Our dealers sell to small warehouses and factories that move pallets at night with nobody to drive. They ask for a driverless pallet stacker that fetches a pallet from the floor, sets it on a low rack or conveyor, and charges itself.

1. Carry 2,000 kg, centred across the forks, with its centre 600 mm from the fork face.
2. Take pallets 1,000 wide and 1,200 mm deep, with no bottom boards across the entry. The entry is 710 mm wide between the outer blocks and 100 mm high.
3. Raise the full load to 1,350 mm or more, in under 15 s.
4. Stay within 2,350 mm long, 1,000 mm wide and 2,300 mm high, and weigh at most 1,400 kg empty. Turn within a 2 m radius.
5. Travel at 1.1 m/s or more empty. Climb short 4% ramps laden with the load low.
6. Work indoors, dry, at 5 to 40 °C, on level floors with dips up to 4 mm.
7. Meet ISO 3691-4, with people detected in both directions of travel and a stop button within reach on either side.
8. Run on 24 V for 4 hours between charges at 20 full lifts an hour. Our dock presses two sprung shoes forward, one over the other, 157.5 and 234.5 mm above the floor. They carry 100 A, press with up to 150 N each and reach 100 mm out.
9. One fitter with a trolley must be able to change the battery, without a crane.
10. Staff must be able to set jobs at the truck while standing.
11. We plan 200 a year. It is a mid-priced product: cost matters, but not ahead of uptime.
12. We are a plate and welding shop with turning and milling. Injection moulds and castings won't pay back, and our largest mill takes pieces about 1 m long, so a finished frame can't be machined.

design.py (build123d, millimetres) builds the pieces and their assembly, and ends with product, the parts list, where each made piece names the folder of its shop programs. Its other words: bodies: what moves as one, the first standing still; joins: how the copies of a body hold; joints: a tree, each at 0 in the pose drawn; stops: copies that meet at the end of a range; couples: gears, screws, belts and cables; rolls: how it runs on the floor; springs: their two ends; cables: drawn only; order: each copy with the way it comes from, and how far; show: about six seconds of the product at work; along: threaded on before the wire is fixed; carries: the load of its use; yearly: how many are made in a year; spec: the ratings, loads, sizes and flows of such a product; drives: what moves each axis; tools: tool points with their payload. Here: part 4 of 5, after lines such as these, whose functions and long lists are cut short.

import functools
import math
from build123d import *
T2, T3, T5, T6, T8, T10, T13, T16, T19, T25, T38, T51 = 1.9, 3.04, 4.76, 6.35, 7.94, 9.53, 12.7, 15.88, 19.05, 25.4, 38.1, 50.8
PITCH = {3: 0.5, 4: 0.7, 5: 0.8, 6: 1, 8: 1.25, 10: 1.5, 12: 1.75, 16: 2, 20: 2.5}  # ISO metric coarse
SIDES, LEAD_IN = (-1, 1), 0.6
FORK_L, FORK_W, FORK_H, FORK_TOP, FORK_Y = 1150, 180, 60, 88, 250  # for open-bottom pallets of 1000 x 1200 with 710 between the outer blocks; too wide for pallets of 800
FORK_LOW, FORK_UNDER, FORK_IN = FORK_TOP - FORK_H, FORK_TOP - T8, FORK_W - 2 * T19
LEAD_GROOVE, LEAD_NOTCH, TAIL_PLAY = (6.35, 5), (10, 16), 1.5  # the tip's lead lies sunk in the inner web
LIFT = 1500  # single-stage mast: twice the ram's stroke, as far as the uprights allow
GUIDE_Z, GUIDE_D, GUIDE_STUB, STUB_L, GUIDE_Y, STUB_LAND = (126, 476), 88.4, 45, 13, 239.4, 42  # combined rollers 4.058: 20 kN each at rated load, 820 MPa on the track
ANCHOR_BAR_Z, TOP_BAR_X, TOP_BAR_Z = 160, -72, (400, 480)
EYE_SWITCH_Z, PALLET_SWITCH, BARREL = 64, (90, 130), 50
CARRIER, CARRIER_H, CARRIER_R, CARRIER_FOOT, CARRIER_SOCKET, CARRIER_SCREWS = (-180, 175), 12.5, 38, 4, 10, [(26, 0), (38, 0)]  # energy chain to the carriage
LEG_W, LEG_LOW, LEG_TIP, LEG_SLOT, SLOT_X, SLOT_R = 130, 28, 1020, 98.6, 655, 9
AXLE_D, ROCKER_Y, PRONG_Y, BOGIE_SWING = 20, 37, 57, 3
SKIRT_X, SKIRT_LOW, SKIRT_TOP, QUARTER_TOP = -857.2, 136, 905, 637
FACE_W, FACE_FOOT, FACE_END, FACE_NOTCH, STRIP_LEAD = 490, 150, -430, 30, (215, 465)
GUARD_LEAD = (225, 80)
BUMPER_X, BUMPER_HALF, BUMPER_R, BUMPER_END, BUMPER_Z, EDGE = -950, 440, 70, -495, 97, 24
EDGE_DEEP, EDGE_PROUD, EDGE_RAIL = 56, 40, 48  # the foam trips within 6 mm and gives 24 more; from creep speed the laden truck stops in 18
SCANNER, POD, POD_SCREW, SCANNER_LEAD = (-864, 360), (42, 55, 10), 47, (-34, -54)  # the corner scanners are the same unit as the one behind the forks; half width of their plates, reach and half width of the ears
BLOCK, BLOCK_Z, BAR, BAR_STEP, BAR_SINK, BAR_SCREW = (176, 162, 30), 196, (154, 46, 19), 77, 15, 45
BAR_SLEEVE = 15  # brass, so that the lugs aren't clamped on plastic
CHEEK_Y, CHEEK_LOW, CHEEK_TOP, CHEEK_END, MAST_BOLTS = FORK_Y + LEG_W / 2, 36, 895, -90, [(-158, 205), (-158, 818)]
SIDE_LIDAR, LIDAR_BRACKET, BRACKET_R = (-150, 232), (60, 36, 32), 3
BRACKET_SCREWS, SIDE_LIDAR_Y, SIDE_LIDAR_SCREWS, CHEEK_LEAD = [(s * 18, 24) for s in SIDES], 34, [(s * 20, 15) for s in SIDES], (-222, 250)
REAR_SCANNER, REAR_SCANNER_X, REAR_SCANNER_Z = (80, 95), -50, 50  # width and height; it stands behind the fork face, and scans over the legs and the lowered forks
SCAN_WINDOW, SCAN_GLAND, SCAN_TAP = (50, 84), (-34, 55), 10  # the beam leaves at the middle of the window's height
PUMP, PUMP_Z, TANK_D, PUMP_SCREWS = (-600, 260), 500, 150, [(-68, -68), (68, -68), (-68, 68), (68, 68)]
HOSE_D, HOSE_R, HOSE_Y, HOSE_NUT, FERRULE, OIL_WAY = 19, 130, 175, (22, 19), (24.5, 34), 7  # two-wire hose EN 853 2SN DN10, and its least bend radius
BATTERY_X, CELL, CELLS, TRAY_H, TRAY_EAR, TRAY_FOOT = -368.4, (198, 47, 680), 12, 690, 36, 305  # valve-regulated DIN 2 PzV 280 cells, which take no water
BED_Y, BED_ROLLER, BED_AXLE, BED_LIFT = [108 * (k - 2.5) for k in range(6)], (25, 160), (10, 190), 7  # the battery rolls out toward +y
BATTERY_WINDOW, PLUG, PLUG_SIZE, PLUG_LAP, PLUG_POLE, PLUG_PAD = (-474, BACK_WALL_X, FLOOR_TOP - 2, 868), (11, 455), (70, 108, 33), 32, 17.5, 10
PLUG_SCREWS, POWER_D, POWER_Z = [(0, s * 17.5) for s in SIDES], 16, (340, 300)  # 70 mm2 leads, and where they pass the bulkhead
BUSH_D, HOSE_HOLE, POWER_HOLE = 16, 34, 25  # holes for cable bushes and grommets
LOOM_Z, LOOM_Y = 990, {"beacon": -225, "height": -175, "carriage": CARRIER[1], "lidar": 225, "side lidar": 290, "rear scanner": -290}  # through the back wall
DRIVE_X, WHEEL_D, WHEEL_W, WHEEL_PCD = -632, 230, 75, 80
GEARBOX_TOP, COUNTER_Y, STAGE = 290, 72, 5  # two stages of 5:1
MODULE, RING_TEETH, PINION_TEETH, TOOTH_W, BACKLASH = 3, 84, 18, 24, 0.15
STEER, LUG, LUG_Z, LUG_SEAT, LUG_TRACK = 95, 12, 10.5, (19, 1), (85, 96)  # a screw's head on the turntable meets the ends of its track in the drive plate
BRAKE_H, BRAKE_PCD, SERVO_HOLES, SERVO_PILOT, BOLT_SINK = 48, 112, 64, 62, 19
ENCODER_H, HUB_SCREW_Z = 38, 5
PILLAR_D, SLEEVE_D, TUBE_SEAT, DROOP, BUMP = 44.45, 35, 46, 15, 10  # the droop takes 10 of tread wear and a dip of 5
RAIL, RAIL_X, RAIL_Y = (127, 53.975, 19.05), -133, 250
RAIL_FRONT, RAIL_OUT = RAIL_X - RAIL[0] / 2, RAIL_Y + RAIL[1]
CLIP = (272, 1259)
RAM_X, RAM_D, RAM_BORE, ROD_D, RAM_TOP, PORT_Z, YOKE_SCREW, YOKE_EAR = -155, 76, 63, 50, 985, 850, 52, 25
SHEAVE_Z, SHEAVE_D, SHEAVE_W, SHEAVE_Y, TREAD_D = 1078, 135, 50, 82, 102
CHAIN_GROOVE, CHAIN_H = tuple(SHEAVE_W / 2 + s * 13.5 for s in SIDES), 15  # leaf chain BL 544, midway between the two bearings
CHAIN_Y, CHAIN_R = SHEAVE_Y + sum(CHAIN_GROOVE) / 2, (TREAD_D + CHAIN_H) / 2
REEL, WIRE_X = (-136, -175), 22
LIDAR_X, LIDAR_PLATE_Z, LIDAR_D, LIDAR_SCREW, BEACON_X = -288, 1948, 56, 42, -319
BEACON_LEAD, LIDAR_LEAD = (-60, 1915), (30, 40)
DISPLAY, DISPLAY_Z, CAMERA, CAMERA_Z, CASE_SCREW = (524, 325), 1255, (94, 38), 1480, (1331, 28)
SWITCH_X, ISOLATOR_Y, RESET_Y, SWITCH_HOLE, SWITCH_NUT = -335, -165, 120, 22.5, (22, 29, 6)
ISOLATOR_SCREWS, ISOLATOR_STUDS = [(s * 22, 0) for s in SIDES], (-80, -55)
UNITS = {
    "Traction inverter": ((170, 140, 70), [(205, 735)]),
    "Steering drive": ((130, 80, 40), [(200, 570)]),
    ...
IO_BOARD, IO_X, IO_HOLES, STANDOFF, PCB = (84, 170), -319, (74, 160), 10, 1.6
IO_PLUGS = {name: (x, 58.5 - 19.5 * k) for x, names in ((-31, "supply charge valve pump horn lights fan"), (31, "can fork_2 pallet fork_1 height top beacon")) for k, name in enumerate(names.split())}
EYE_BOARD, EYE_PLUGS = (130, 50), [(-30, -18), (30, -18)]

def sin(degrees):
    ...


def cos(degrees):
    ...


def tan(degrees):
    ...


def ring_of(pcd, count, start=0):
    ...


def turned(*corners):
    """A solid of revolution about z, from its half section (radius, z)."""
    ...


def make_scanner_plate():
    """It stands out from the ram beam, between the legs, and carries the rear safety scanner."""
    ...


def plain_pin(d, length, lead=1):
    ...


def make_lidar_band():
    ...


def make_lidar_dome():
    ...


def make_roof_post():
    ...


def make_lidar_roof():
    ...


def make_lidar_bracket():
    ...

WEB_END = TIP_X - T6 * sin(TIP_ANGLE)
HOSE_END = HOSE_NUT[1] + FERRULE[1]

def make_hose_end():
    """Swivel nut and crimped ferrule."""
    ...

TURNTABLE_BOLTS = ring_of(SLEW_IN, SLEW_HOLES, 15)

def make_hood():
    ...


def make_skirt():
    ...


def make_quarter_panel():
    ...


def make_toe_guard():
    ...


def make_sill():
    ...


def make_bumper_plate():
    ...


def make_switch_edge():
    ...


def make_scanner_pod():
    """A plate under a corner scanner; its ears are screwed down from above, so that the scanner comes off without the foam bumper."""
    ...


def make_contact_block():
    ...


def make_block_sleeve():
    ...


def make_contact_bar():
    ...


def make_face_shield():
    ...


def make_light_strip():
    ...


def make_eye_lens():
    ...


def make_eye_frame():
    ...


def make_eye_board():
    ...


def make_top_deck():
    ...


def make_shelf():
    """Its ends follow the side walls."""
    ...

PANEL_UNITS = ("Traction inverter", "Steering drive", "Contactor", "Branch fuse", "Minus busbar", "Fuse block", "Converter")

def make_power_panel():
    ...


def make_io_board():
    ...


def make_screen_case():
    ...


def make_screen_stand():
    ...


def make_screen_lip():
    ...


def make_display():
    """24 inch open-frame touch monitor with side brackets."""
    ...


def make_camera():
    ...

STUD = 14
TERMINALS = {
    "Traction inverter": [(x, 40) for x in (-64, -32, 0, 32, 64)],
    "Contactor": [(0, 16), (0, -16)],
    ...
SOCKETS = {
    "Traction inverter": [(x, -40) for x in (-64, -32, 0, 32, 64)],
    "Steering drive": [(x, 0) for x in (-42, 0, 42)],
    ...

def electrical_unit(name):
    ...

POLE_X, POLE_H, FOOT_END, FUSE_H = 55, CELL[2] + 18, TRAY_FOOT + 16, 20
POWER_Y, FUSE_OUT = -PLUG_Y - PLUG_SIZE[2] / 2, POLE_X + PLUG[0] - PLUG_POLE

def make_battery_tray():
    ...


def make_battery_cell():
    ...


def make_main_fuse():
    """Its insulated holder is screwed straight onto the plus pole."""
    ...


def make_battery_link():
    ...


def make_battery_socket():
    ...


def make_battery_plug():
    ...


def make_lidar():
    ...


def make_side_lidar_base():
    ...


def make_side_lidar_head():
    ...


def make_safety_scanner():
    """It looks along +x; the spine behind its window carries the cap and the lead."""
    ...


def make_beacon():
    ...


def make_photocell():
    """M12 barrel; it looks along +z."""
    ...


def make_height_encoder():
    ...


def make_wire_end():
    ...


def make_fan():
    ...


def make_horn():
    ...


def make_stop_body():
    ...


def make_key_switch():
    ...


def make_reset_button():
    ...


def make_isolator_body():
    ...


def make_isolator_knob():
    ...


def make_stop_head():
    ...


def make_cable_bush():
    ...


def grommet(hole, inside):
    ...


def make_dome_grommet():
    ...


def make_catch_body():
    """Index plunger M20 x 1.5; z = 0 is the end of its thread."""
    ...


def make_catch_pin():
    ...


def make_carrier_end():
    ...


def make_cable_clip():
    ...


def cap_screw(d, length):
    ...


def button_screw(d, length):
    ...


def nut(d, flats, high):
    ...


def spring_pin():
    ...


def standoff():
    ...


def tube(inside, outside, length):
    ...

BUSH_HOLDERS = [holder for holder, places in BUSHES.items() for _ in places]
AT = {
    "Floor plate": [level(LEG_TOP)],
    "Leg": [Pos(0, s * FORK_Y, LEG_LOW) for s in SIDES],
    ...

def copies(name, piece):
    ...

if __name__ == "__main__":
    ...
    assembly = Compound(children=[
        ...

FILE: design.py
        *copies("Pump screw", cap_screw(8, 20)),  # Pump screw
        *copies("Hose end", make_hose_end()),  # Hose end
        *copies("Bed axle", turned(*plain_pin(*BED_AXLE))),  # Bed axle
        *copies("Bed roller", tube(BED_AXLE[0] + 0.06, *BED_ROLLER)),  # Bed roller
        *copies("Battery tray", make_battery_tray()),  # Battery tray
        *copies("Battery cell", make_battery_cell()),  # Battery cell
        *copies("Battery link", make_battery_link()),  # Battery link
        *copies("Battery spacer", tube(10.5, 22, BED_LIFT)),  # Battery spacer
        *copies("Battery screw", cap_screw(10, 30)),  # Battery screw
        *copies("Catch body", make_catch_body()),  # Catch body
        *copies("Catch pin", make_catch_pin()),  # Catch pin
        *copies("Catch nut", nut(20, 30, 10)),  # Catch nut
        *copies("Battery socket", make_battery_socket()),  # Battery socket
        *copies("Battery plug", make_battery_plug()),  # Battery plug
        *copies("Socket screw", cap_screw(6, 40)),  # Socket screw
        *copies("Power panel", make_power_panel()),  # Power panel
        *copies("Panel screw", cap_screw(6, 14)),  # Panel screw
        *copies("Traction inverter", electrical_unit("Traction inverter")),  # Traction inverter
        *copies("Steering drive", electrical_unit("Steering drive")),  # Steering drive
        *copies("Contactor", electrical_unit("Contactor")),  # Contactor
        *copies("Main fuse", make_main_fuse()),  # Main fuse
        *copies("Pole screw", cap_screw(10, 20)),  # Pole screw
        *copies("Branch fuse", electrical_unit("Branch fuse")),  # Branch fuse
        *copies("Minus busbar", electrical_unit("Minus busbar")),  # Minus busbar
        *copies("Fuse block", electrical_unit("Fuse block")),  # Fuse block
        *copies("Converter", electrical_unit("Converter")),  # Converter
        *copies("Power unit screw", cap_screw(5, 10)),  # Power unit screw
        *copies("Shelf", make_shelf()),  # Shelf
        *copies("Shelf screw", cap_screw(6, 14)),  # Shelf screw
        *copies("Shelf post screw", cap_screw(4, 12)),  # Shelf post screw
        *copies("Computer", electrical_unit("Computer")),  # Computer
        *copies("Safety controller", electrical_unit("Safety controller")),  # Safety controller
        *copies("Control unit screw", cap_screw(5, 10)),  # Control unit screw
        *copies("Standoff", standoff()),  # Standoff
        *copies("IO board", make_io_board()),  # IO board
        *copies("IO board screw", cap_screw(3, 6)),  # IO board screw
        *copies("Fan", make_fan()),  # Fan
        *copies("Horn", make_horn()),  # Horn
        *copies("Vent screw", button_screw(4, 12)),  # Vent screw
        *copies("Photocell", make_photocell()),  # Photocell
        *copies("Photocell nut", nut(12, 18, 6)),  # Photocell nut
        *copies("Height encoder", make_height_encoder()),  # Height encoder
        *copies("Wire end", make_wire_end()),  # Wire end
        *copies("Reel screw", cap_screw(5, 14)),  # Reel screw
        *copies("Carrier end", make_carrier_end()),  # Carrier end
        *copies("Carrier screw", cap_screw(4, 12)),  # Carrier screw
        *copies("Cable bush", make_cable_bush()),  # Cable bush
        *copies("Hose grommet", grommet(HOSE_HOLE, HOSE_D)),  # Hose grommet
        *copies("Ferrule grommet", grommet(HOSE_HOLE, FERRULE[0] - 1)),  # Ferrule grommet
        *copies("Power grommet", grommet(POWER_HOLE, POWER_D)),  # Power grommet
        *copies("Cable clip", make_cable_clip()),  # Cable clip
        *copies("Clip screw", button_screw(5, 8)),  # Clip screw
        *copies("Lidar", make_lidar()),  # Lidar
        *copies("Lidar screw", cap_screw(4, 10)),  # Lidar screw
        *copies("Lidar dome", make_lidar_dome()),  # Lidar dome
        *copies("Dome grommet", make_dome_grommet()),  # Dome grommet
        *copies("Lidar band", make_lidar_band()),  # Lidar band
        *copies("Band screw", button_screw(4, 8)),  # Band screw
        *copies("Roof post", make_roof_post()),  # Roof post
        *copies("Lidar roof", make_lidar_roof()),  # Lidar roof
        *copies("Roof screw", button_screw(4, 12)),  # Roof screw
        *copies("Beacon", make_beacon()),  # Beacon
        *copies("Beacon nut", nut(16, 24, 8)),  # Beacon nut
        *copies("Lidar bracket", make_lidar_bracket()),  # Lidar bracket
        *copies("Bracket screw", button_screw(5, 12)),  # Bracket screw
        *copies("Side lidar base", make_side_lidar_base()),  # Side lidar base
        *copies("Side lidar head", make_side_lidar_head()),  # Side lidar head
        *copies("Side lidar screw", cap_screw(3, 8)),  # Side lidar screw
        *copies("Screen stand", make_screen_stand()),  # Screen stand
        *copies("Stand screw", cap_screw(6, 12)),  # Stand screw
        *copies("Display", make_display()),  # Display
        *copies("Camera", make_camera()),  # Camera
        *copies("Display screw", button_screw(4, 10)),  # Display screw
        *copies("Screen case", make_screen_case()),  # Screen case
        *copies("Screen lip", make_screen_lip()),  # Screen lip
        *copies("Case screw", button_screw(6, 12)),  # Case screw
        *copies("Top deck", make_top_deck()),  # Top deck
        *copies("Deck screw", button_screw(6, 12)),  # Deck screw
        *copies("Deck stand screw", button_screw(4, 10)),  # Deck stand screw
        *copies("Stop body", make_stop_body()),  # Stop body
        *copies("Stop head", make_stop_head()),  # Stop head
        *copies("Key switch", make_key_switch()),  # Key switch
        *copies("Reset button", make_reset_button()),  # Reset button
        *copies("Switch nut", tube(*SWITCH_NUT)),  # Switch nut
        *copies("Isolator body", make_isolator_body()),  # Isolator body
        *copies("Isolator knob", make_isolator_knob()),  # Isolator knob
        *copies("Isolator screw", button_screw(5, 12)),  # Isolator screw
        *copies("Toe guard", make_toe_guard()),  # Toe guard
        *copies("Bumper plate", make_bumper_plate()),  # Bumper plate
        *copies("Guard screw", button_screw(8, 16)),  # Guard screw
        *copies("Sill", make_sill()),  # Sill
        *copies("Sill screw", button_screw(6, 12)),  # Sill screw
        *copies("Switch edge", make_switch_edge()),  # Switch edge
        *copies("Edge screw", button_screw(5, 16)),  # Edge screw
        *copies("Scanner pod", make_scanner_pod()),  # Scanner pod
        *copies("Safety scanner", make_safety_scanner()),  # Safety scanner
        *copies("Scanner screw", button_screw(5, 16)),  # Scanner screw
        *copies("Pod screw", button_screw(5, 16)),  # Pod screw
        *copies("Contact block", make_contact_block()),  # Contact block
        *copies("Contact bar", make_contact_bar()),  # Contact bar
        *copies("Bar sleeve", tube(8.4, BAR_SLEEVE, BLOCK[2] - BAR_SINK)),  # Bar sleeve
        *copies("Bar washer", tube(8.4, 24, 2)),  # Bar washer
        *copies("Bar screw", cap_screw(8, 25)),  # Bar screw
        *copies("Bar end screw", cap_screw(5, 25)),  # Bar end screw
        *copies("Block sleeve", make_block_sleeve()),  # Block sleeve
        *copies("Block screw", cap_screw(6, 30)),  # Block screw
        *copies("Hood", make_hood()),  # Hood
        *copies("Face shield", make_face_shield()),  # Face shield
        *copies("Light strip", make_light_strip()),  # Light strip
        *copies("Eye lens", make_eye_lens()),  # Eye lens
        *copies("Eye frame", make_eye_frame()),  # Eye frame
        *copies("Eye board", make_eye_board()),  # Eye board
        *copies("Eye screw", cap_screw(3, 8)),  # Eye screw
        *copies("Quarter panel", make_quarter_panel()),  # Quarter panel
        *copies("Skirt", make_skirt()),  # Skirt
        *copies("Cover screw", button_screw(6, 12)),  # Cover screw
        *copies("Scanner plate", make_scanner_plate()),  # Scanner plate
        *copies("Locating pin", spring_pin()),  # Locating pin
        *copies("Rear scanner screw", button_screw(5, 16)),  # Rear scanner screw
    ])


# ---------------------------------------------------------------- The product

S355, S235, AL5052, GREY, BLACK = "structural steel S355", "mild steel S235", "aluminium 5052-H32", "#55555a paint", "#161618 paint"
MAST_STEEL = "case-hardening steel 16MnCr5"
FORK_STEEL = "wear steel 450 HB"
CASTOR_UNIT = "heavy swivel castor, top plate 100 x 85, 125 x 50 polyurethane on iron, 650 kg"
GEARBOX = "upright drive gearbox 25:1, helical and spiral bevel, taper roller bearings and lip seal, 500 N m"
SLEWING = "bolted crossed roller bearing 115 x 240 x 28, through holes in both rings, static 135 kN"
AC_MOTOR = "AC traction motor 24 V 1.6 kW, 2700 rpm, 5.7 N m, 17 N m peak"
SPRING_BRAKE = "spring-applied brake 16 N m, 24 V 30 W, bore 20"
ENCODER = "hollow-shaft incremental encoder 58 mm, 1024 lines, 5 V, two independent outputs"
SERVO_UNIT = "servo motor 24 V 400 W, 1.27 N m, two-channel multiturn absolute encoder, planetary gearbox 50:1"
GUIDE_UNIT = "combined mast roller bearing 4.058, 88.4 mm, weld-in stub"
RAM_UNIT = "single-acting hydraulic cylinder 63/50 x 750, 200 bar, with feed pipe and burst valve"
SHEAVE_BEARING = "ball bearing 6208-2RS, 40 x 80 x 18, static 19 kN"
BATTERY_UNIT = "sealed lead-acid traction battery 24 V 280 Ah, 12 valve-regulated cells 2 PzV 280 in a steel tray with a handle"
BED_UNIT = "steel conveyor roller 25 x 160 on needle bearings, drop-in axle 10 x 190, 80 kg"
CATCH_UNIT = "sprung locking plunger with a pull knob, M20 x 1.5, pin 12 x 12"
ISOLATOR_UNIT = "manual battery disconnect switch 24 V 350 A, push to break"
SIDE_LIDAR_UNIT = "obstacle lidar 270 degrees, 50 x 50 x 70, 24 V 4 W, Ethernet"
CONNECTOR_UNIT = "two-pole battery connector pair, 350 A, 500 A for short times, keyed for 24 V"
STOP_UNIT = "red mushroom stop switch for a 22 mm hole, latching, two normally closed contacts, 24 V"


def made(folder, material, finish, threads=None):
    return {"folder": folder, "material": material, "finish": finish, **({"threads": threads} if threads else {})}


def bought(name, finish, grams, material="steel", threads=None, **more):
    return {"bought": name, "finish": finish, "grams": grams, "material": material, **({"threads": threads} if threads else {}), **more}


def tapped(d, spots, z0, z1, male=False, pitch=None):
    return [{"male": male, "d": d, "pitch": pitch or PITCH[d], "from": [x, y, z0], "to": [x, y, z1]} for x, y in spots]


def all_of(*names):
    return [f"{name}-{k + 1}" for name in names for k in range(len(AT[name]))]


def some(name, *numbers):
    return [f"{name}-{k}" for k in numbers]


def where(copy, x=0, y=0, z=0):
    """A point of a copy, in the truck's frame."""
    name, _, number = copy.rpartition("-")
    return [round(v, 3) for v in (AT[name][int(number) - 1] * Pos(x, y, z)).position]


def axis_of(copy):
    return [round(b - a, 3) for a, b in zip(where(copy), where(copy, z=1))]


X, Y, Z = [1, 0, 0], [0, 1, 0], [0, 0, 1]
FRONT, RIGHT, DOWN = [-1, 0, 0], [0, -1, 0], [0, 0, -1]

BODIES = {
    "chassis": [],
    "drive plate": all_of("Drive plate", "Guide tube", "Guide bush", "Slew outer", "Slew screw", "Servo case", "Servo screw"),
    "turntable": all_of("Gearbox case", "Steering ring", "Slew inner", "Motor adapter", "Steering lug", "Turntable screw", "Motor stator", "Motor screw", "Brake body", "Brake screw", "Encoder body", "Encoder screw"),
    "drive wheel": all_of("Drive wheel", "Gearbox output", "Wheel screw"),
    "countershaft": all_of("Gearbox countershaft"),
    "rotor": all_of("Motor rotor", "Gearbox input", "Brake disc", "Encoder hub", "Hub screw"),
    "pinion": all_of("Servo output", "Steering pinion", "Pinion washer", "Pinion screw"),
    "ram": all_of("Ram rod", "Crosshead", "Crosshead screw", "Keeper post", "Chain keeper", "Keeper screw", "Sheave bearing inner", "Sheave clip"),
    "carriage": all_of("Carriage back", "Heel block", "Roller plate", "Anchor bar", "Top bar", "Fork blade", "Fork web", "Right inner web", "Left inner web", "Fork nose", "Wire end", "Stub shim", "Guide stub", "Guide cover", "Guide cover screw")
    + some("Carrier end", 2) + some("Carrier screw", 3, 4) + some("Photocell", 1, 2, 3) + some("Photocell nut", 1, 2, 3)
    + [copy for name in ("Chain anchor", "Upper anchor nut", "Lower anchor nut", "Anchor lock nut") for copy in some(name, 3, 4)],
}


def hinge(name, on, moves, copy, axis, **more):
    return {"name": name, "type": "hinge", "on": on, "moves": moves, "at": where(copy), "axis": axis, **more}


JOINTS = [
    {"name": "suspension", "type": "slide", "on": "chassis", "moves": "drive plate", "at": where("Drive plate-1"), "axis": Z, "range": [-DROOP, BUMP]},
    hinge("steer", "drive plate", "turntable", "Slew inner-1", Z, range=[-STEER, STEER]),  # the controller keeps within 90
    hinge("pinion", "drive plate", "pinion", "Servo output-1", Z),
    hinge("traction", "turntable", "drive wheel", "Drive wheel-1", Y),
    hinge("countershaft", "turntable", "countershaft", "Gearbox countershaft-1", Z, at=where("Gearbox countershaft-1", z=240)),
    hinge("rotor", "turntable", "rotor", "Motor rotor-1", Z),
    {"name": "ram", "type": "slide", "on": "chassis", "moves": "ram", "at": [RAM_X, 0, RAM_TOP], "axis": Z, "range": [0, LIFT / 2]},
    {"name": "lift", "type": "slide", "on": "chassis", "moves": "carriage", "at": [RAIL_X, 0, sum(GUIDE_Z) / 2], "axis": Z, "range": [0, LIFT]},
]
COUPLES = [
    {"follows": "pinion", "drive": "steer", "ratio": -RING_TEETH / PINION_TEETH, "between": ["Steering pinion-1", "Steering ring-1"]},
    {"follows": "countershaft", "drive": "traction", "ratio": STAGE, "between": ["Gearbox countershaft-1", "Gearbox output-1"], "unit": True},
    {"follows": "rotor", "drive": "countershaft", "ratio": -STAGE, "between": ["Gearbox input-1", "Gearbox countershaft-1"], "unit": True},
    {"follows": "lift", "drive": "ram", "ratio": 2, "cable": True},
]
for k in (1, 2):
    BODIES[f"sheave {k}"] = [f"Sheave-{k}", f"Sheave ring-{k}", *some("Sheave bearing outer", 2 * k - 1, 2 * k)]
    BODIES[f"castor fork {k}"], BODIES[f"castor wheel {k}"] = [f"Castor fork-{k}"], [f"Castor wheel-{k}"]
    BODIES[f"bogie {k}"] = [c for name in ("Rocker", "Rocker bush", "Roller axle", "Roller spacer") for c in some(name, 2 * k - 1, 2 * k)] + [c for name in ("Roller shim", "Roller bearing inner") for c in some(name, *range(4 * k - 3, 4 * k + 1))]
    BODIES[f"entry roller {k}"] = [f"Entry roller-{k}"]
    JOINTS += [
        hinge(f"entry roller {k}", "chassis", f"entry roller {k}", f"Entry roller-{k}", Y),
        hinge(f"sheave {k}", "ram", f"sheave {k}", f"Sheave-{k}", Y),
        hinge(f"swivel {k}", "chassis", f"castor fork {k}", f"Castor fork-{k}", Z),
        hinge(f"castor wheel {k}", f"castor fork {k}", f"castor wheel {k}", f"Castor wheel-{k}", Y),
        hinge(f"bogie {k}", "chassis", f"bogie {k}", f"Rocker-{2 * k}", Y, range=[-BOGIE_SWING, BOGIE_SWING], holds_by="load"),  # what a floor asks of it; it has no stop and swings further in the air
    ]
for k in range(1, 5):
    BODIES[f"load roller {k}"], BODIES[f"guide roller {k}"] = [f"Load roller-{k}", *some("Roller bearing outer", 2 * k - 1, 2 * k)], [f"Guide roller-{k}"]
    JOINTS += [hinge(f"load roller {k}", f"bogie {(k + 1) // 2}", f"load roller {k}", f"Load roller-{k}", Y), hinge(f"guide roller {k}", "carriage", f"guide roller {k}", f"Guide roller-{k}", Y)]
for k, copy in enumerate(all_of("Bed roller"), 1):
    BODIES[f"bed roller {k}"] = [copy]
    JOINTS.append(hinge(f"bed roller {k}", "chassis", f"bed roller {k}", copy, X))


def joined(how, *pairs):
    return [[a, b, how] for a, b in pairs]


def to(copy, others):
    return [(copy, other) for other in others]


def paired(name, other):
    """Each copy with the copy of the other piece that it belongs to."""
    many, few = all_of(name), all_of(other)
    return [(copy, few[k * len(few) // len(many)]) for k, copy in enumerate(many)]


JOINS = [
    # The battery's cells stand loose in their tray, held by their weight. The links' bolts, and the contact springs that latch the plug, are not drawn
    # Screws that aren't locked by a washer or a second nut take medium thread locker.
    # MAG welds, fillets of 6 throat, or 0.7 of a thinner plate; inside the forks, which drop over the legs, of 3.5 throat.
    # At a fork's heel the grooves of the carriage back are filled flush with its notch, and the lead's notch stays open: webs and blade's shoulders are welded through.
    # Fillets follow on top of the blade, outside both webs and behind the tail; their toes on the fork's side are ground and crack-tested. A heel block is welded in its groove as well as round its rim.
    *joined("weld", *to("Ram beam-1", all_of("Leg", "Scanner plate")), *to("Floor plate-1", all_of("Leg", "Ram beam", "Side wall", "Back wall", "Bulkhead", "Battery stop")), *to("Back wall-1", all_of("Side wall", "Cheek")), *to("Bulkhead-1", all_of("Side wall", "Castor deck", "Pump shelf")),
            *to("Castor deck-1", all_of("Side wall", "Nose plate", "Pillar")), ("Pump shelf-1", "Side wall-2"), *paired("Cheek", "Leg")),
    *joined("weld", *(pair for tie in ("Mast tie-1", "Low tie-1") for pair in to(tie, all_of("Left upright", "Right upright"))), ("Bridge cheek-1", "Right upright-1"), ("Bridge cheek-2", "Left upright-1"),
            *to("Bridge plate-1", all_of("Bridge cheek", "Beacon plate", "Lidar plate")), *to("Right upright-1", some("Mast pad", 1, 2)), *to("Left upright-1", some("Mast pad", 3, 4))),
    *joined("weld", *to("Carriage back-1", all_of("Heel block", "Roller plate", "Anchor bar", "Fork blade", "Fork web", "Right inner web", "Left inner web")), *to("Anchor bar-1", all_of("Roller plate")), *to("Top bar-1", all_of("Roller plate")),
            *paired("Heel block", "Roller plate"), *paired("Fork web", "Fork blade"), ("Right inner web-1", "Fork blade-1"), ("Left inner web-1", "Fork blade-2"), *paired("Fork nose", "Fork blade"),
            *paired("Heel block", "Fork blade"), *paired("Guide stub", "Roller plate"), ("Toe guard-1", "Bumper plate-1")),
    # rubber bushes and grommets grip by their own squeeze; the rockers are pressed home on the stack of shims, inner rings and spacer
    *joined("press", *paired("Rocker bush", "Rocker"), *((f"Roller axle-{a}", f"Rocker-{r}") for a in range(1, 5) for r in ((1, 2) if a < 3 else (3, 4))), *paired("Roller bearing inner", "Roller axle"), *paired("Roller bearing outer", "Load roller"),
            *to("Crosshead-1", all_of("Sheave bearing inner")), *paired("Sheave bearing outer", "Sheave"), *to("Drive plate-1", all_of("Guide tube")), *zip(all_of("Guide bush"), 2 * all_of("Guide tube")),
            *zip(all_of("Cable bush"), BUSH_HOLDERS), ("Ferrule grommet-1", "Back wall-1"), *to("Bulkhead-1", all_of("Hose grommet", "Power grommet")),
            *to("Lidar dome-1", all_of("Dome grommet")), *paired("Dome grommet", "Roof post"), *to("Scanner plate-1", all_of("Locating pin"))),
    *joined("clamp", ("Ram yoke-1", "Ram barrel-1")),
    *joined("rests", *paired("Bed axle", "Floor plate")),
    *joined("snap", *to("Crosshead-1", all_of("Sheave clip")), *paired("Sheave ring", "Sheave")),
    # polyurethane adhesive
    *joined("glue", *to("Face shield-1", all_of("Hood", "Light strip", "Eye frame")), *paired("Eye lens", "Eye frame"), *to("Skirt-1", all_of("Quarter panel")), ("Screen lip-1", "Screen stand-1")),
]


def put(copies, way=Z, travel=60, **more):
    return {"put": [copies] if isinstance(copies, str) else list(copies), "from": way, "travel": travel, **more}


def by_path(copies, *path):
    return {"put": [copies] if isinstance(copies, str) else list(copies), "path": [list(p) for p in path]}


def fit(copies, travel=40, sign=1):
    """Copies that go in along their own axes, as screws do."""
    ways = {}
    for copy in all_of(copies) if isinstance(copies, str) else copies:
        ways.setdefault(tuple(sign * v + 0 for v in axis_of(copy)), []).append(copy)
    return [put(group, list(way), travel) for way, group in ways.items()]


def group(name, *steps):
    return {"group": name, "steps": list(steps)}


def first(*copies):
    return {"put": list(copies)}


def bushes_in(*holders):
    return fit([copy for copy, holder in zip(all_of("Cable bush"), BUSH_HOLDERS) if holder in holders])


def roller_steps(k):
    ends = [some("Roller bearing inner", n) + some("Roller bearing outer", n) for n in (2 * k - 1, 2 * k)]
    return group(f"roller {k}", first(f"Load roller-{k}"), put(ends[0], Y, 20), put(f"Roller spacer-{k}", RIGHT, 70), put(f"Roller axle-{k}", RIGHT, 100), put(ends[1], RIGHT, 40), *fit(some("Roller shim", 2 * k - 1, 2 * k), 20))


def bogie_steps(k):
    return [roller_steps(2 * k - 1), roller_steps(2 * k),
            *(group(f"rocker {n}", first(f"Rocker-{n}"), *fit([f"Rocker bush-{n}"], 15)) for n in (2 * k - 1, 2 * k)),
            group(f"bogie {k}", first(f"@rocker {2 * k - 1}"), put(f"@roller {2 * k - 1}", Y, 20), put(f"@roller {2 * k}", Y, 20), put(f"@rocker {2 * k}", Y, 20)),
            put(f"@bogie {k}", Z, 80), put(f"Entry roller-{k}"), put(some("Pivot shim", *range(4 * k - 3, 4 * k + 1))),
            put(some("Rocker pivot", k, k + 2), [0, 2 * k - 3, 0], LEG_W + 5), put(some("Pivot screw", k, k + 2), Z, 20)]


def sheave_steps(k):
    out = axis_of(f"Sheave-{k}")
    rings = [some("Sheave bearing inner", n) + some("Sheave bearing outer", n) for n in (2 * k - 1, 2 * k)]
    return [group(f"sheave {k}", first(f"Sheave-{k}"), put(rings[0], out), put(rings[1], out), put(f"Sheave ring-{k}", out, 10)), put(f"@sheave {k}", out, 60), put(f"Sheave clip-{k}", out, 10)]


def anchor_steps(*numbers):
    return [step for k in numbers for step in (group(f"anchor {k}", first(f"Chain anchor-{k}"), put(f"Upper anchor nut-{k}", DOWN, 90)), put(f"@anchor {k}", Z, 76), put(f"Lower anchor nut-{k}", DOWN, 56), put(f"Anchor lock nut-{k}", DOWN, 42))]


ORDER = [
    # the chassis is welded
    group("deck", first("Castor deck-1"), put(all_of("Pillar"))), group("beam", first("Ram beam-1"), put("Scanner plate-1", X)),
    first("Floor plate-1"), put("Battery stop-1"), put(all_of("Leg"), DOWN), put("@beam", DOWN), put("Back wall-1"), put(all_of("Cheek")), put("Bulkhead-1"), put("@deck", FRONT), put("Nose plate-1", FRONT), put("Pump shelf-1", FRONT),
    put("Side wall-1", RIGHT), put("Side wall-2", Y),
    # wheels
    *bogie_steps(1), *bogie_steps(2),
    *(put([f"Castor {part}-{k}" for part in ("plate", "fork", "wheel")], DOWN, 40) for k in (1, 2)), *fit("Castor screw", 24),
    # drive unit
    group("drive plate", first("Drive plate-1"), put(all_of("Guide tube"), Z, 25), put(some("Guide bush", 1, 2, 3, 4), DOWN, 25), put(some("Guide bush", 5, 6, 7, 8), Z, 25), put(all_of("Slew outer", "Slew inner"), DOWN), *fit("Slew screw")),
    group("servo", first("Servo case-1", "Servo output-1"), put("Steering pinion-1", DOWN, 30), put("Pinion washer-1", DOWN, 10), *fit("Pinion screw")),
    group("adapter", first("Motor adapter-1"), *fit("Steering lug")),
    group("drive unit", first(*all_of("Gearbox case", "Gearbox output", "Gearbox countershaft", "Gearbox input")), put("Drive wheel-1", RIGHT, 130), *fit("Wheel screw"), put("Steering ring-1"), put("@drive plate"),
          put("@adapter"), *fit("Turntable screw", 95), put("@servo", Z, 90), *fit("Servo screw"), put(all_of("Motor stator", "Motor rotor"), Z, 100), *fit("Motor screw"),
          put(all_of("Brake body", "Brake disc"), Z, 75), *fit("Brake screw", 65), put(all_of("Encoder body", "Encoder hub"), Z, 30), *fit("Encoder screw", 45), *fit("Hub screw", 30)),
    put("@drive unit", Z, 1100), put(all_of("Guide sleeve"), Z, 155), put(all_of("Drive spring"), Z, 115), put(all_of("Spring cap"), Z, 20), *fit("Guide screw", 185),  # a clamp holds each cap down while its screw goes in
    # mast, ram and carriage
    group("mast", first("Left upright-1", "Right upright-1"), *fit("Mast pad"), put("Low tie-1", FRONT), put("Mast tie-1", FRONT), put(all_of("Bridge cheek"), FRONT), put("Bridge plate-1", FRONT), put("Beacon plate-1", FRONT), put("Lidar plate-1"), *anchor_steps(1, 2),
          put("Carrier end-1"), *fit(some("Carrier screw", 1, 2))),
    *bushes_in("Back wall-1", "Cheek-2"), put("@mast", Z, 1100), put(all_of("Mast shim"), X, 110), *fit("Mast washer", 10), *fit("Mast screw", 45),
    put("Height encoder-1"), *fit("Reel screw"), by_path(all_of("Ram barrel", "Ram rod"), (0, 0, 12), (200, 0, 0)), put("Ram yoke-1", X), *fit("Yoke screw", 45), *fit(["Hose end-2"], 60), *fit("Ferrule grommet"),
    *fit("Locating pin", 20), put("Safety scanner-3"), *fit("Rear scanner screw"),
    *(group(f"fork {k}", first(f"Fork blade-{k}"), put([f"Fork web-{k}", f"{hand} inner web-1"], DOWN), put(f"Fork nose-{k}", DOWN)) for k, hand in ((1, "Right"), (2, "Left"))),
    group("carriage", first("Carriage back-1"), put("@fork 1", X, 80), put("@fork 2", X, 80), put("Anchor bar-1", FRONT), put(all_of("Roller plate"), FRONT, 200), put(all_of("Heel block"), FRONT), put("Top bar-1", Z, 100), *fit("Stub shim", 10),
          *fit("Guide stub"), *fit("Guide roller"), *fit("Guide cover"), *fit("Guide cover screw"),
          *fit(some("Photocell", 1, 2, 3), 63), *fit(some("Photocell nut", 1, 2, 3), 53), *anchor_steps(3, 4), put("Carrier end-2", DOWN), *fit(some("Carrier screw", 3, 4)), put("Wire end-1", DOWN, 15)),
    put("@carriage", Z, 2000), put(all_of("Mast cap")), *fit("Cap screw"),
    group("crosshead", first("Crosshead-1"), *sheave_steps(1), *sheave_steps(2)), put("@crosshead"), *fit("Crosshead screw", 65), put(all_of("Keeper post")), put("Chain keeper-1"), *fit("Keeper screw", 65),
    # hydraulics and electrics
    put("Power unit-1", Z, 560), *fit("Pump screw", 24), *fit(["Hose end-1"]), *fit("Hose grommet", 15), *fit("Power grommet", 15), *(put(parts) for parts in zip(all_of("Bed axle"), all_of("Bed roller"))),
    group("power panel", first("Power panel-1"), put(all_of(*PANEL_UNITS), FRONT), *fit("Power unit screw")), by_path("@power panel", (-2, 0, 0), (0, 0, 560)), *fit("Panel screw", 16),
    *(by_path(copy, [2 * v for v in axis_of(copy)], (0, 0, 300)) for copy in ("Fan-1", "Horn-1")), *fit("Vent screw"),
    put("Shelf-1", Z, 200), *fit("Shelf screw"), *fit("Shelf post screw"), put(all_of("Computer", "Safety controller")), *fit("Control unit screw", 90), *fit("Standoff"), put("IO board-1"), *fit("IO board screw"),
    # bridge
    *fit(["Photocell-4"], 63), *fit(["Photocell nut-4"], 43), *bushes_in("Bridge plate-1", "Lidar plate-1"), *fit("Cable clip"), *fit("Clip screw"), put("Lidar-1"), *fit("Lidar screw"), *fit("Roof post", 20),
    group("dome", first("Lidar dome-1"), *fit("Dome grommet", 10)), put("@dome", Z, 100), put("Lidar roof-1"), *fit("Roof screw"),
    *fit("Beacon"), *fit("Beacon nut", 15), put("Lidar band-1", FRONT, 70), *fit("Band screw"),
    put("Lidar bracket-1", Y), *fit("Bracket screw"), put(all_of("Side lidar base", "Side lidar head")), *fit("Side lidar screw"),
    # screen
    group("screen", first("Screen stand-1"), put(all_of("Display", "Camera"), FRONT), *fit("Display screw"), put("Screen case-1", FRONT), *fit("Case screw"), put("Screen lip-1", X)), put("@screen", Z, 200), *fit("Stand screw"),
    group("top deck", first("Top deck-1"), put(all_of("Key switch", "Reset button")), put(some("Switch nut", 3, 4), DOWN), put("Isolator body-1", DOWN), *fit("Isolator screw"), put("Isolator knob-1")),
    by_path("@top deck", (1, 0, 0), (0, 0, 110)), *fit("Deck screw"), *fit("Deck stand screw"),
    # bumper, charging bars and scanners
    group("bumper", first("Toe guard-1"), put("Bumper plate-1", FRONT, 400), *bushes_in("Bumper plate-1", "Toe guard-1"), put("Switch edge-1", DOWN), *fit("Edge screw")), put("@bumper", FRONT, 700), *fit("Guard screw"),
    group("contacts", first("Contact block-1"), put(all_of("Contact bar"), FRONT), *fit("Bar end screw"), *fit("Bar sleeve", 20, -1), *fit("Bar washer", 10, -1), *fit("Bar screw"), *fit("Block sleeve")), put("@contacts", FRONT), *fit("Block screw"),
    *(step for k in (1, 2) for step in (group(f"scanner {k}", first(f"Scanner pod-{k}"), put(f"Safety scanner-{k}"), *fit(some("Scanner screw", *range(4 * k - 3, 4 * k + 1)))), put(f"@scanner {k}"))), *fit("Pod screw", 55),
    # the battery and the covers go on last, and come off first
    group("battery", first("Battery tray-1"), *(put(cell, Z, 750) for cell in all_of("Battery cell")), put(all_of("Battery link"), Z, 60), put("Main fuse-1"), *fit("Pole screw"), *fit("Battery socket"), *fit("Socket screw", 45)),
    put("@battery", Y, 760), by_path("Battery spacer-1", (55, 0, 0), (0, -120, 0)), put("Battery spacer-2", Y, 55), *(by_path(f"Battery screw-{k}", (0, 0, 70), (0, 150 * (2 * k - 3), 0)) for k in (1, 2)),
    group("catch", first("Catch body-1", "Catch pin-1"), *fit("Catch nut", 40, -1)), put("@catch", X, 30),
    put("Battery plug-1", DOWN), put("Sill-1", RIGHT, 20), put("Sill-2", Y, 20), *fit("Sill screw"),
    group("face", first("Face shield-1"), *fit("Eye frame", 20, -1), *fit("Eye lens", 20), *fit("Eye board", 20, -1), *fit("Eye screw")),
    group("hood", first("Hood-1"), put("@face", [1, 0, -1], 60), *fit("Light strip", 20), *fit(all_of("Stop body", "Stop head"), 60), *fit(some("Switch nut", 1, 2), 50, -1)), put("@hood", FRONT, 650),
    group("skirt", first("Skirt-1"), put("Quarter panel-1", Y, 20), put("Quarter panel-2", RIGHT, 20)), by_path("@skirt", (0, 0, 75), (-700, 0, 0)), *fit("Cover screw"),
]

# ---------------------------------------------------------------- Chains, hose and cables

BEND = 3.4  # a cable's bends, in diameters
RED, BLUE, ORANGE, DARK = "#b02020 rubber", "#20409a rubber", "#e07020 rubber", "black rubber"


def go(x=None, y=None, z=None):
    """A corner that keeps the other coordinates of the one before."""
    return (x, y, z, -1)


def come(x=None, y=None, z=None):
    """A corner that has the other coordinates of the one after."""
    return (x, y, z, 1)


def lead(d, finish, *way, radius=None):
    """A cable through rounded corners; a body's name stands before the corners that it carries."""
    body, bodies, corners = "chassis", [], []
    for item in way:
        if isinstance(item, str):
            body = item
        else:
            bodies.append(body)
            corners.append(item)

    def corner(k):
        spot = corners[k]
        return Vector(*spot) if len(spot) == 3 else Vector(*(v if v is not None else kept for v, kept in zip(spot[:3], corner(k + spot[3]))))

    spots = [corner(k) for k in range(len(corners))]
    runs = [(b - a).normalized() for a, b in zip(spots, spots[1:])]
    through = [(bodies[0], spots[0], runs[0])]
    for body, spot, before, after in zip(bodies[1:], spots[1:], runs, runs[1:]):
        reach = (radius or BEND * d) * tan(before.get_angle(after) / 2)
        through += [(body, spot - before * reach, before), (body, spot + after * reach, after)] if reach > 0.1 else [(body, spot, after)]
    through.append((bodies[-1], spots[-1], runs[-1]))
    return {"d": d, "finish": finish, "through": [[body, [round(v, 2) for v in spot], [round(v, 4) for v in run]] for body, spot, run in through]}


def stud(copy, number):
    name = copy.rpartition("-")[0]
    return where(copy, *TERMINALS[name][number], UNITS[name][0][2] + STUD - 4)


def socket(name, number, aside=0):
    x, y = SOCKETS[name][number]
    return where(f"{name}-1", x + aside, y, UNITS[name][0][2] + 8)


def plug(name):
    return where("IO board-1", *IO_PLUGS[name], PCB)


def pole(s, end):
    """Where a lead leaves the battery connector: s is -1 for plus, end is 1 at the battery's half and -1 at the truck's."""
    return where("Battery socket-1", s * PLUG_POLE, PLUG_SIZE[1] / 2 if end > 0 else PLUG_LAP - 1.5 * PLUG_SIZE[1], PLUG_SIZE[2] / 2)


def isolator(number):
    return where("Isolator body-1", -26 - STUD, 0, ISOLATOR_STUDS[number])


def safety(number):
    """A socket of the safety controller, and the level to which its lead rises."""
    return [socket("Safety controller", number), go(z=978 + 7 * (number // 3))]


def coil(number):
    """The last corners of a lead that comes down beside its contactor."""
    (long, _, _), spots = UNITS["Contactor"]
    spot = where(f"Contactor-{number}", -long / 2, 20, 20 + 10 * (number % 2 == 0))
    return [come(z=850), come(y=spot[1] + 18), spot]


def chain(k):
    y = SIDES[k - 1] * CHAIN_Y
    arc = [["ram", [RAM_X - CHAIN_R * cos(a), y, SHEAVE_Z + CHAIN_R * sin(a)], [sin(a), 0, cos(a)]] for a in range(0, 181, 45)]
    return {"d": CHAIN_H, "finish": "blackened steel", "through": [["chassis", where(f"Chain anchor-{k}", z=64), Z], *arc, ["carriage", where(f"Chain anchor-{k + 2}", z=64), DOWN]]}

def energy_chain():
    """It hangs in a loop, which rises half as far as the carriage, drawn round"""
    (x, y), low = CARRIER, ANCHOR_BAR_Z - CARRIER_FOOT - CARRIER_SOCKET - 2
    arc = [["ram", [x + CARRIER_R * (1 - cos(a)), y, low - CARRIER_R * sin(a)], [sin(a), 0, -cos(a)]] for a in range(0, 181, 45)]
    return {"d": CARRIER_H, "finish": "black plastic", "through": [["chassis", where("Carrier end-1", z=-CARRIER_SOCKET), DOWN], *arc, ["carriage", where("Carrier end-2", z=-CARRIER_SOCKET), Z]]}


def to_energy_chain(name, lane):
    return lead(3.5, DARK, plug(name), go(z=935 + 5 * lane), go(x=-278, y=65), go(y=CARRIER[1] - 3.6 * lane), go(z=LOOM_Z), come(z=LOOM_Z), where("Carrier end-1", 0, 3.6 * lane, 0))


def on_carriage(lane, photocell, *way):
    return lead(3.5, DARK, "carriage", where("Carrier end-2", 4 * lane, -9, -4), *way, where(f"Photocell-{photocell}", z=-BARREL - 8))


def in_fork(s):
    """Through the carriage back, and along the inner web's groove under a bead of soft sealant."""
    return [go(z=EYE_SWITCH_Z), go(x=-55, y=s * (FORK_Y - FORK_IN / 2 - LEAD_GROOVE[1] + 2)), go(x=WEB_END + 16), come(x=WEB_END + 16)]


def down_upright(s, aside, height):
    """From the bridge down the front of an upright, through its clip and the back wall."""
    x, y = RAIL_FRONT - 6, s * (CLIP[0] - 14) + aside
    return [go(y=y), go(x=x), go(z=1070), go(y=s * LOOM_Y["lidar"] + aside, z=LOOM_Z), go(x=height)]


def from_scanner(k):
    """From a corner scanner down through the bumper plate."""
    name = f"Safety scanner-{k}"
    return [where(name, SCAN_GLAND[0], 6 - REAR_SCANNER[0] / 2, SCAN_GLAND[1]), where(name, *SCANNER_LEAD, SCAN_GLAND[1]), go(z=GUARD_LEAD[1])]


def from_bumper(s, aside, z):
    """Through the toe guard and up the inside of a corner."""
    return [go(x=SKIRT_X - 25, y=s * GUARD_LEAD[0] + aside), go(x=-815 + aside), go(y=s * 300 + aside), go(z=300), go(x=-755, z=850), go(x=-690, y=s * 273 + aside, z=z)]


def motor_phase(k):
    """With a slack loop over the steering axis."""
    y = 24 * (1 - k)
    return lead(10, ORANGE, stud("Traction inverter-1", 2 + k), go(x=-625), go(z=930 + 14 * k), go(x=DRIVE_X - 10, y=-y / 2), go(z=840), "turntable", come(z=680), where("Motor stator-1", -87, -y, 202))


MINUS = where(f"Battery cell-{CELLS}", -POLE_X, 0, POLE_H + 7)
B_PLUS, B_MINUS = stud("Traction inverter-1", 0), stud("Traction inverter-1", 1)
BUS = [stud("Minus busbar-1", k) for k in range(6)]

# The leads are tied into looms along the walls; the ties, the lugs and the hood's plugs are not drawn
# Supply rails
#   Traction rail: battery, 24 V, 280 Ah; 300 A fuse on its plus pole; connector, isolator and line contactors 1 and 2 in series, each 350 A; 70 mm2; back by the minus busbar.
#     All rated currents together are 281 A. While the pump runs, the inverter is held to 85 A, so the peaks are 340 A at most, for seconds.
#     Traction motor, 85 A, 250 A peak: inverter, three 25 mm2 phases. Its brake (1.3 A) and its encoder: inverter sockets.
#     Steering servo and its absolute encoder, 21 A, 60 A peak: 40 A fuse, steering drive, one hybrid cable.
#     Pump motor, 165 A, 185 A at the relief valve: contactor 4, 200 A fuse, 35 mm2.
#   Charging bars, 100 A: contactor 3, open until the truck is docked, 200 A fuse, 35 mm2.
#   Logic rail: 15 A fuse ahead of the line contactors, key switch, isolated converter, 24 V, 10 A. The key switch also wakes the inverter.
#     Computer, 2 A: feeds the display, the camera and both lidars, and masters the CAN bus, with one lead to the inverter and on to the steering drive, and one to the IO board.
#     Safety controller, 2 A: reads both stop buttons, the three safety scanners and the switch edge on two channels, and the second channels of the traction, steering and height encoders.
#       By them it picks the scanners' fields, and allows 0.3 m/s forks first or with raised forks, and a creep of 0.15 m/s with muted fields.
#       Forks first, the rear scanner guards the forks' lane to 350 beyond the tips or the load: through the arch with empty forks down, and under carriage and load from 200 of lift.
#       Its field is cut back only at creep, for the last 180 to a pallet and into it; while the carriage or a load stands in its beam, the truck doesn't travel forks first.
#       A trip opens the inverter's safe torque off input, which sets the brake, and drops both line contactors, each on its own output.
#       It closes them again only after the reset button, and if both mirror contacts have shown them open.
#       Its relay lies in the lowering valve's lead, and opens also when the pressure sensor shows slack chains; at an overload it has the computer stop the pump.
#     IO board, 4 A: drives the lowering valve, the coils of contactors 3 and 4, the fan, which blows inward, horn, beacon, eyes and light strip.
CABLES = [
    chain(1), chain(2),
    lead(1, "steel", where("Height encoder-1", WIRE_X, 0, 48), "carriage", where("Wire end-1", z=-6)),  # draw wire
    lead(HOSE_D, DARK, where("Hose end-1", z=HOSE_END), go(z=PORT_Z), where("Hose end-2", z=HOSE_END), radius=HOSE_R),
    # traction rail
    lead(POWER_D, RED, where("Main fuse-1", FUSE_OUT, -14, FUSE_H / 2), go(y=-340), go(z=740), come(z=660), pole(-1, 1)),
    lead(POWER_D, BLUE, MINUS, go(x=pole(1, 1)[0]), go(y=-340), go(z=740), come(z=660), pole(1, 1)),
    lead(POWER_D, RED, pole(-1, -1), go(z=POWER_Z[0]), go(x=-585), go(z=925), come(x=-545), isolator(0)),
    lead(POWER_D, BLUE, pole(1, -1), go(z=POWER_Z[1]), go(x=-610), come(x=-590), BUS[5]),
    lead(POWER_D, RED, isolator(1), go(x=stud("Contactor-1", 0)[0]), come(z=860), stud("Contactor-1", 0)),
    lead(POWER_D, RED, stud("Contactor-1", 1), stud("Contactor-2", 0)),
    lead(POWER_D, RED, stud("Contactor-2", 1), B_PLUS),
    lead(POWER_D, BLUE, BUS[2], go(x=-588), go(z=730), B_MINUS),
    lead(12, RED, stud("Contactor-2", 1), stud("Contactor-4", 1)),
    lead(12, RED, stud("Contactor-4", 0), go(y=50), stud("Branch fuse-2", 1)),
    lead(12, RED, stud("Branch fuse-2", 0), go(x=-600, y=147), go(z=817), where("Power unit-1", 0, -25, 309)),
    lead(12, BLUE, BUS[1], go(x=-598, y=-157), go(z=875), come(z=875), where("Power unit-1", 0, 25, 315)),
    *(motor_phase(k) for k in range(3)),
    lead(5, RED, stud("Contactor-2", 1), go(z=645), stud("Fuse block-1", 3)),
    lead(5, RED, stud("Fuse block-1", 2), go(x=-540, y=-70), go(x=-565, y=-153, z=605), come(x=-565), socket("Steering drive", 0, -5)),
    lead(5, BLUE, BUS[3], go(x=-560), come(x=-560), socket("Steering drive", 0, 5)),
    lead(9, ORANGE, socket("Steering drive", 1), go(x=-625), go(y=-228, z=670), "drive plate", come(z=670), where("Servo case-1", z=250)),
    lead(5, DARK, socket("Traction inverter", 0), go(x=-612), go(z=790), go(x=DRIVE_X + 8, y=0), go(z=750), "turntable", come(z=705), where("Encoder body-1", 6, 0, ENCODER_H)),
    lead(5, DARK, socket("Traction inverter", 1), go(x=-645), go(y=-120, z=800), go(y=0), go(z=760), "turntable", come(z=680), where("Brake body-1", -45, 0, BRAKE_H)),
    # charging bars
    lead(12, RED, stud("Contactor-1", 0), stud("Contactor-3", 0)),
    lead(12, RED, stud("Contactor-3", 1), go(y=50), stud("Branch fuse-1", 1)),
    lead(12, RED, stud("Branch fuse-1", 0), go(x=-780), go(z=560), come(x=-798, z=330), come(x=-798), where("Bar screw-2", z=8)),
    lead(12, BLUE, BUS[0], go(x=-780, y=-128), go(y=-90, z=540), go(x=-832, y=0, z=330), go(z=215), where("Bar screw-3", z=8)),
    # logic rail
    lead(4, RED, stud("Contactor-3", 0), go(x=-584, y=45), go(z=680), go(x=-545, z=645), stud("Fuse block-1", 1)),
    lead(4, RED, stud("Fuse block-1", 0), go(y=102), go(z=900), go(y=30, z=984), go(x=-385), go(y=3, z=1005), where("Key switch-1", -7, 3, -35.5)),
    lead(4, RED, where("Key switch-1", -7, -3, -35.5), go(x=-385), go(z=966), go(x=-540), go(y=95, z=850), go(z=620), come(x=-547), socket("Converter", 1, 5)),
    lead(4, RED, socket("Traction inverter", 3, 6), go(x=-588), go(z=600), go(x=-550, y=-115, z=590), go(x=-547, y=5), come(x=-547), socket("Converter", 1, 5)),
    lead(4, BLUE, BUS[4], go(x=-545), go(z=595), go(y=0), come(x=-547), socket("Converter", 1, -5)),
    lead(5, DARK, socket("Converter", 0), go(x=-551), go(y=102, z=650), go(z=950), go(x=-450, y=58), come(z=950), plug("supply")),
    lead(5, DARK, socket("Converter", 0, -6), go(x=-551), go(y=108, z=650), go(z=980), come(z=980), socket("Computer", 1)),
    lead(5, DARK, *safety(2), go(x=-520), go(y=-195, z=915), go(x=-551, y=96), go(z=650), come(x=-551), socket("Converter", 0, 6)),
    lead(5, DARK, *safety(11), go(x=-290), go(y=150), come(z=999), socket("Computer", 4)),
    lead(5, DARK, socket("Computer", 6), go(z=970), come(z=970), plug("can")),
    lead(5, DARK, socket("Computer", 3), go(z=990), go(x=-470, y=200), go(x=-610, y=0), go(y=-221, z=850), go(z=740), come(x=-610), socket("Traction inverter", 2)),
    lead(5, DARK, socket("Traction inverter", 3), go(x=-600), come(x=-600), socket("Steering drive", 2)),
    lead(4, DARK, plug("charge"), go(z=942), go(x=-508), *coil(3)),
    lead(4, DARK, plug("pump"), go(z=942), go(x=-518), *coil(4)),
    lead(4, DARK, *safety(14), go(x=-297), go(y=-100), come(z=994), plug("valve")),
    lead(4, DARK, *safety(16), go(x=-560), go(x=-700, y=0, z=985), go(y=PUMP[1], z=900), where("Power unit-1", -100, 0, 66)),
    lead(4, DARK, plug("horn"), go(z=960), go(x=-500), come(z=960), where("Horn-1", 0, 22, 24)),
    lead(4, DARK, plug("fan"), go(z=950), go(x=-498), come(z=900), where("Fan-1", 0, -39.5, 15)),
    lead(4, DARK, plug("lights"), go(z=985), go(x=-720), come(x=-770), where("Eye board-2", *EYE_PLUGS[0])),
    lead(4, DARK, where("Eye board-2", *EYE_PLUGS[1]), go(x=-795), come(x=-795), where("Eye board-1", *EYE_PLUGS[0])),
    lead(4, DARK, where("Eye board-1", *EYE_PLUGS[1]), go(x=-795), come(x=-795), where("Light strip-1", *STRIP_LEAD)),
    # stop circuit
    lead(5, DARK, *safety(6), go(x=-470), where("Stop body-1", 7, 0, -38)),
    lead(5, DARK, *safety(8), go(x=-470), go(y=250, z=1010), come(x=-480), where("Stop body-2", 7, 0, -38)),
    lead(4, DARK, *safety(17), go(x=-280), go(y=RESET_Y), where("Reset button-1", 7, 0, -27.5)),
    lead(5, DARK, *from_scanner(1), *from_bumper(-1, -2.5, 978), come(z=978), socket("Safety controller", 0)),
    lead(5, DARK, *from_scanner(2), go(x=-874), *from_bumper(1, 0, 1000), go(x=-540, y=200), go(y=-226), come(z=985), socket("Safety controller", 5)),
    lead(6, DARK, where("Safety scanner-3", SCAN_GLAND[0], 6 - REAR_SCANNER[0] / 2, SCAN_GLAND[1]), go(y=-62), go(x=-225), go(y=7.5 - CHEEK_Y), go(z=950), go(y=LOOM_Y["rear scanner"], z=LOOM_Z),
         go(x=-275), come(x=-305), come(z=1006), socket("Safety controller", 12)),
    lead(4, DARK, (BUMPER_X + EDGE_DEEP, 3 - GUARD_LEAD[0], GUARD_LEAD[1]), *from_bumper(-1, 3, 992), come(z=992), socket("Safety controller", 7)),
    lead(4, DARK, *safety(1), go(x=-500), go(z=925), go(x=-508, y=-90), *coil(1)),
    lead(4, DARK, *safety(4), go(x=-512), go(z=900), go(x=-518, y=-90), *coil(2)),
    lead(5, DARK, *safety(3), go(x=-498), go(z=860), go(x=-590, y=-290, z=825), go(z=730), come(x=-590), socket("Traction inverter", 4)),
    lead(5, DARK, *safety(10), go(x=-600), go(x=DRIVE_X + 2, y=0), go(z=750), "turntable", come(z=705), where("Encoder body-1", -2, 0, ENCODER_H)),
    lead(4, DARK, *safety(13), go(x=-680), go(z=700), "drive plate", come(x=-685), where("Servo case-1", -28, 0, 228)),
    lead(4, DARK, *safety(9), go(x=-420), go(x=-470, y=-275), go(x=-640), go(x=-690, y=0, z=975), come(z=900), where("Power unit-1", -90, -38, 59)),
    lead(4, DARK, where("Height encoder-1", -22, -2.2, 44), go(z=400), go(x=-172, z=600), go(z=LOOM_Z), go(x=-288), go(y=-270), come(z=LOOM_Z), socket("Safety controller", 15)),
    # screen
    lead(7, DARK, where("Display-1", -4, DISPLAY_Z - DISPLAY[1] / 2 - 10, 21), go(z=992), go(y=150), come(z=992), socket("Computer", 0)),
    lead(4, DARK, where("Camera-1", 0, -22, 11), go(z=1400), go(y=-190), go(z=1110), go(y=-4), go(z=970), go(y=180), come(z=970), socket("Computer", 2)),
    # bridge
    lead(6, DARK, where("Lidar-1", *(v * LIDAR_D / 2 / math.hypot(*LIDAR_LEAD) for v in LIDAR_LEAD), 26), where("Lidar-1", *LIDAR_LEAD, 26), go(z=1915), *down_upright(1, 0, -290), come(z=LOOM_Z), socket("Computer", 5)),
    lead(4, DARK, where("Side lidar base-1", -25, 0, CHEEK_LEAD[1] - SIDE_LIDAR[1] - T3), go(x=CHEEK_LEAD[0]), go(y=CHEEK_Y - 9), go(z=950), go(y=LOOM_Y["side lidar"], z=LOOM_Z), go(x=-285), come(z=LOOM_Z), socket("Computer", 7)),
    lead(4, DARK, where("Beacon-1", z=-20), go(z=BEACON_LEAD[1]), go(y=BEACON_LEAD[0] + 3), go(x=-256), *down_upright(-1, 2.1, -275), come(z=975), plug("beacon")),
    lead(4, DARK, where("Photocell-4", z=-BARREL - 8), go(x=-330), go(y=60, z=BEACON_LEAD[1]), go(y=BEACON_LEAD[0] - 3), go(x=-262), *down_upright(-1, -2.1, -280), come(z=982), plug("top")),
    # carriage
    lead(4, DARK, where("Height encoder-1", -22, 2.2, 44), go(z=400), go(x=-172, z=600), go(z=LOOM_Z), go(x=-296), come(z=968), plug("height")),
    energy_chain(), to_energy_chain("fork_2", -1), to_energy_chain("pallet", 0), to_energy_chain("fork_1", 1),
    on_carriage(-1, 2, go(y=138), go(x=-80, z=110), *in_fork(1)),
    on_carriage(0, 3, go(y=142), go(x=-72), come(x=-72)),
    on_carriage(1, 1, go(y=148), go(x=-64), go(y=-135), *in_fork(-1)),
]


def forks_at(height):
    """The ram's stroke for that lift, and how far the sheaves and the guide rollers turn."""
    sheave, roller = round(math.degrees(height / 2 / CHAIN_R)), round(math.degrees(2 * height / GUIDE_D))
    return {"ram": height / 2, "sheave 1": sheave, "sheave 2": sheave, **{f"guide roller {k}": (-1) ** k * roller for k in range(1, 5)}}


product = {
    "name": "Driverless pallet stacker, 2 t",
    "yearly": 200,
    "pieces": {
        "Floor plate": made("floor_plate", S355, GREY),
        "Leg": made("leg", S355, GREY),
        "Ram beam": made("ram_beam", S355, GREY),
        "Side wall": made("side_wall", S355, GREY),
        "Back wall": made("back_wall", S355, GREY),
        "Bulkhead": made("bulkhead", S355, GREY),
        "Castor deck": made("castor_deck", S355, GREY),
        "Nose plate": made("nose_plate", S355, GREY),
        "Cheek": made("cheek", S355, GREY),
        "Pillar": made("pillar", S355, GREY),
        "Pump shelf": made("pump_shelf", S355, GREY),
        "Battery stop": made("battery_stop", S355, GREY),
        "Rocker": made("rocker", S355, "zinc steel"),
        "Rocker bush": bought("flanged wrapped bush 20 x 23 x 11.5, flange 30, PTFE-lined", "bronze", 12),
        "Roller axle": made("roller_axle", "steel C45", "blackened steel"),
        "Roller shim": bought("support washer DIN 988 20 x 28 x 2", "steel", 5),
        "Roller spacer": bought("spacer tube 20.2 x 26 x 42", "steel", 69),
        "Roller bearing inner": {"bought": "BEARING 6204"},
        "Roller bearing outer": {"bought": "BEARING 6204"},
        "Load roller": bought("load roller 85 x 70, polyurethane on a steel core, seats 47", "#d8b23c plastic", 1000, "polyurethane"),
        "Entry roller": bought("pallet entry roller 50 x 96, plain bore 20", "#d8b23c plastic", 180, "PA6"),
        "Rocker pivot": made("rocker_pivot", "steel C45", "blackened steel"),
        "Pivot shim": bought("shim ring DIN 988 20 x 28 x 1", "steel", 2.4),
        "Pivot screw": {"bought": "ISO4026 M6x12"},
        "Castor plate": bought(CASTOR_UNIT, "zinc steel", 620),
        "Castor fork": bought(CASTOR_UNIT, "zinc steel", 660),
        "Castor wheel": bought(CASTOR_UNIT, "#2a2a2c plastic", 1800, "polyurethane"),
        "Castor screw": {"bought": "ISO4762 M8x20"},
        "Gearbox case": bought(GEARBOX, "black paint", 15500, "cast iron", tapped(8, TURNTABLE_BOLTS, GEARBOX_TOP, GEARBOX_TOP - 18)),
        "Gearbox output": bought(GEARBOX, "steel", 2600, "steel", tapped(12, ring_of(WHEEL_PCD, 5), 24, 38)),
        "Gearbox countershaft": bought(GEARBOX, "steel", 2300),
        "Gearbox input": bought(GEARBOX, "steel", 430),
        "Drive wheel": bought("drive wheel 230 x 75, polyurethane on an iron rim, 5 holes on 80", "black rubber", 7500, "polyurethane"),
        "Wheel screw": {"bought": "ISO4762 M12x30"},
        "Steering ring": made("steering_ring", "alloy steel 42CrMo4", "blackened steel"),
        "Slew outer": bought(SLEWING, "ground steel", 3971, "bearing steel"),
        "Slew inner": bought(SLEWING, "ground steel", 2829, "bearing steel"),
        "Slew screw": {"bought": "ISO4762 M8x35"},
        "Drive plate": made("drive_plate", S355, GREY),
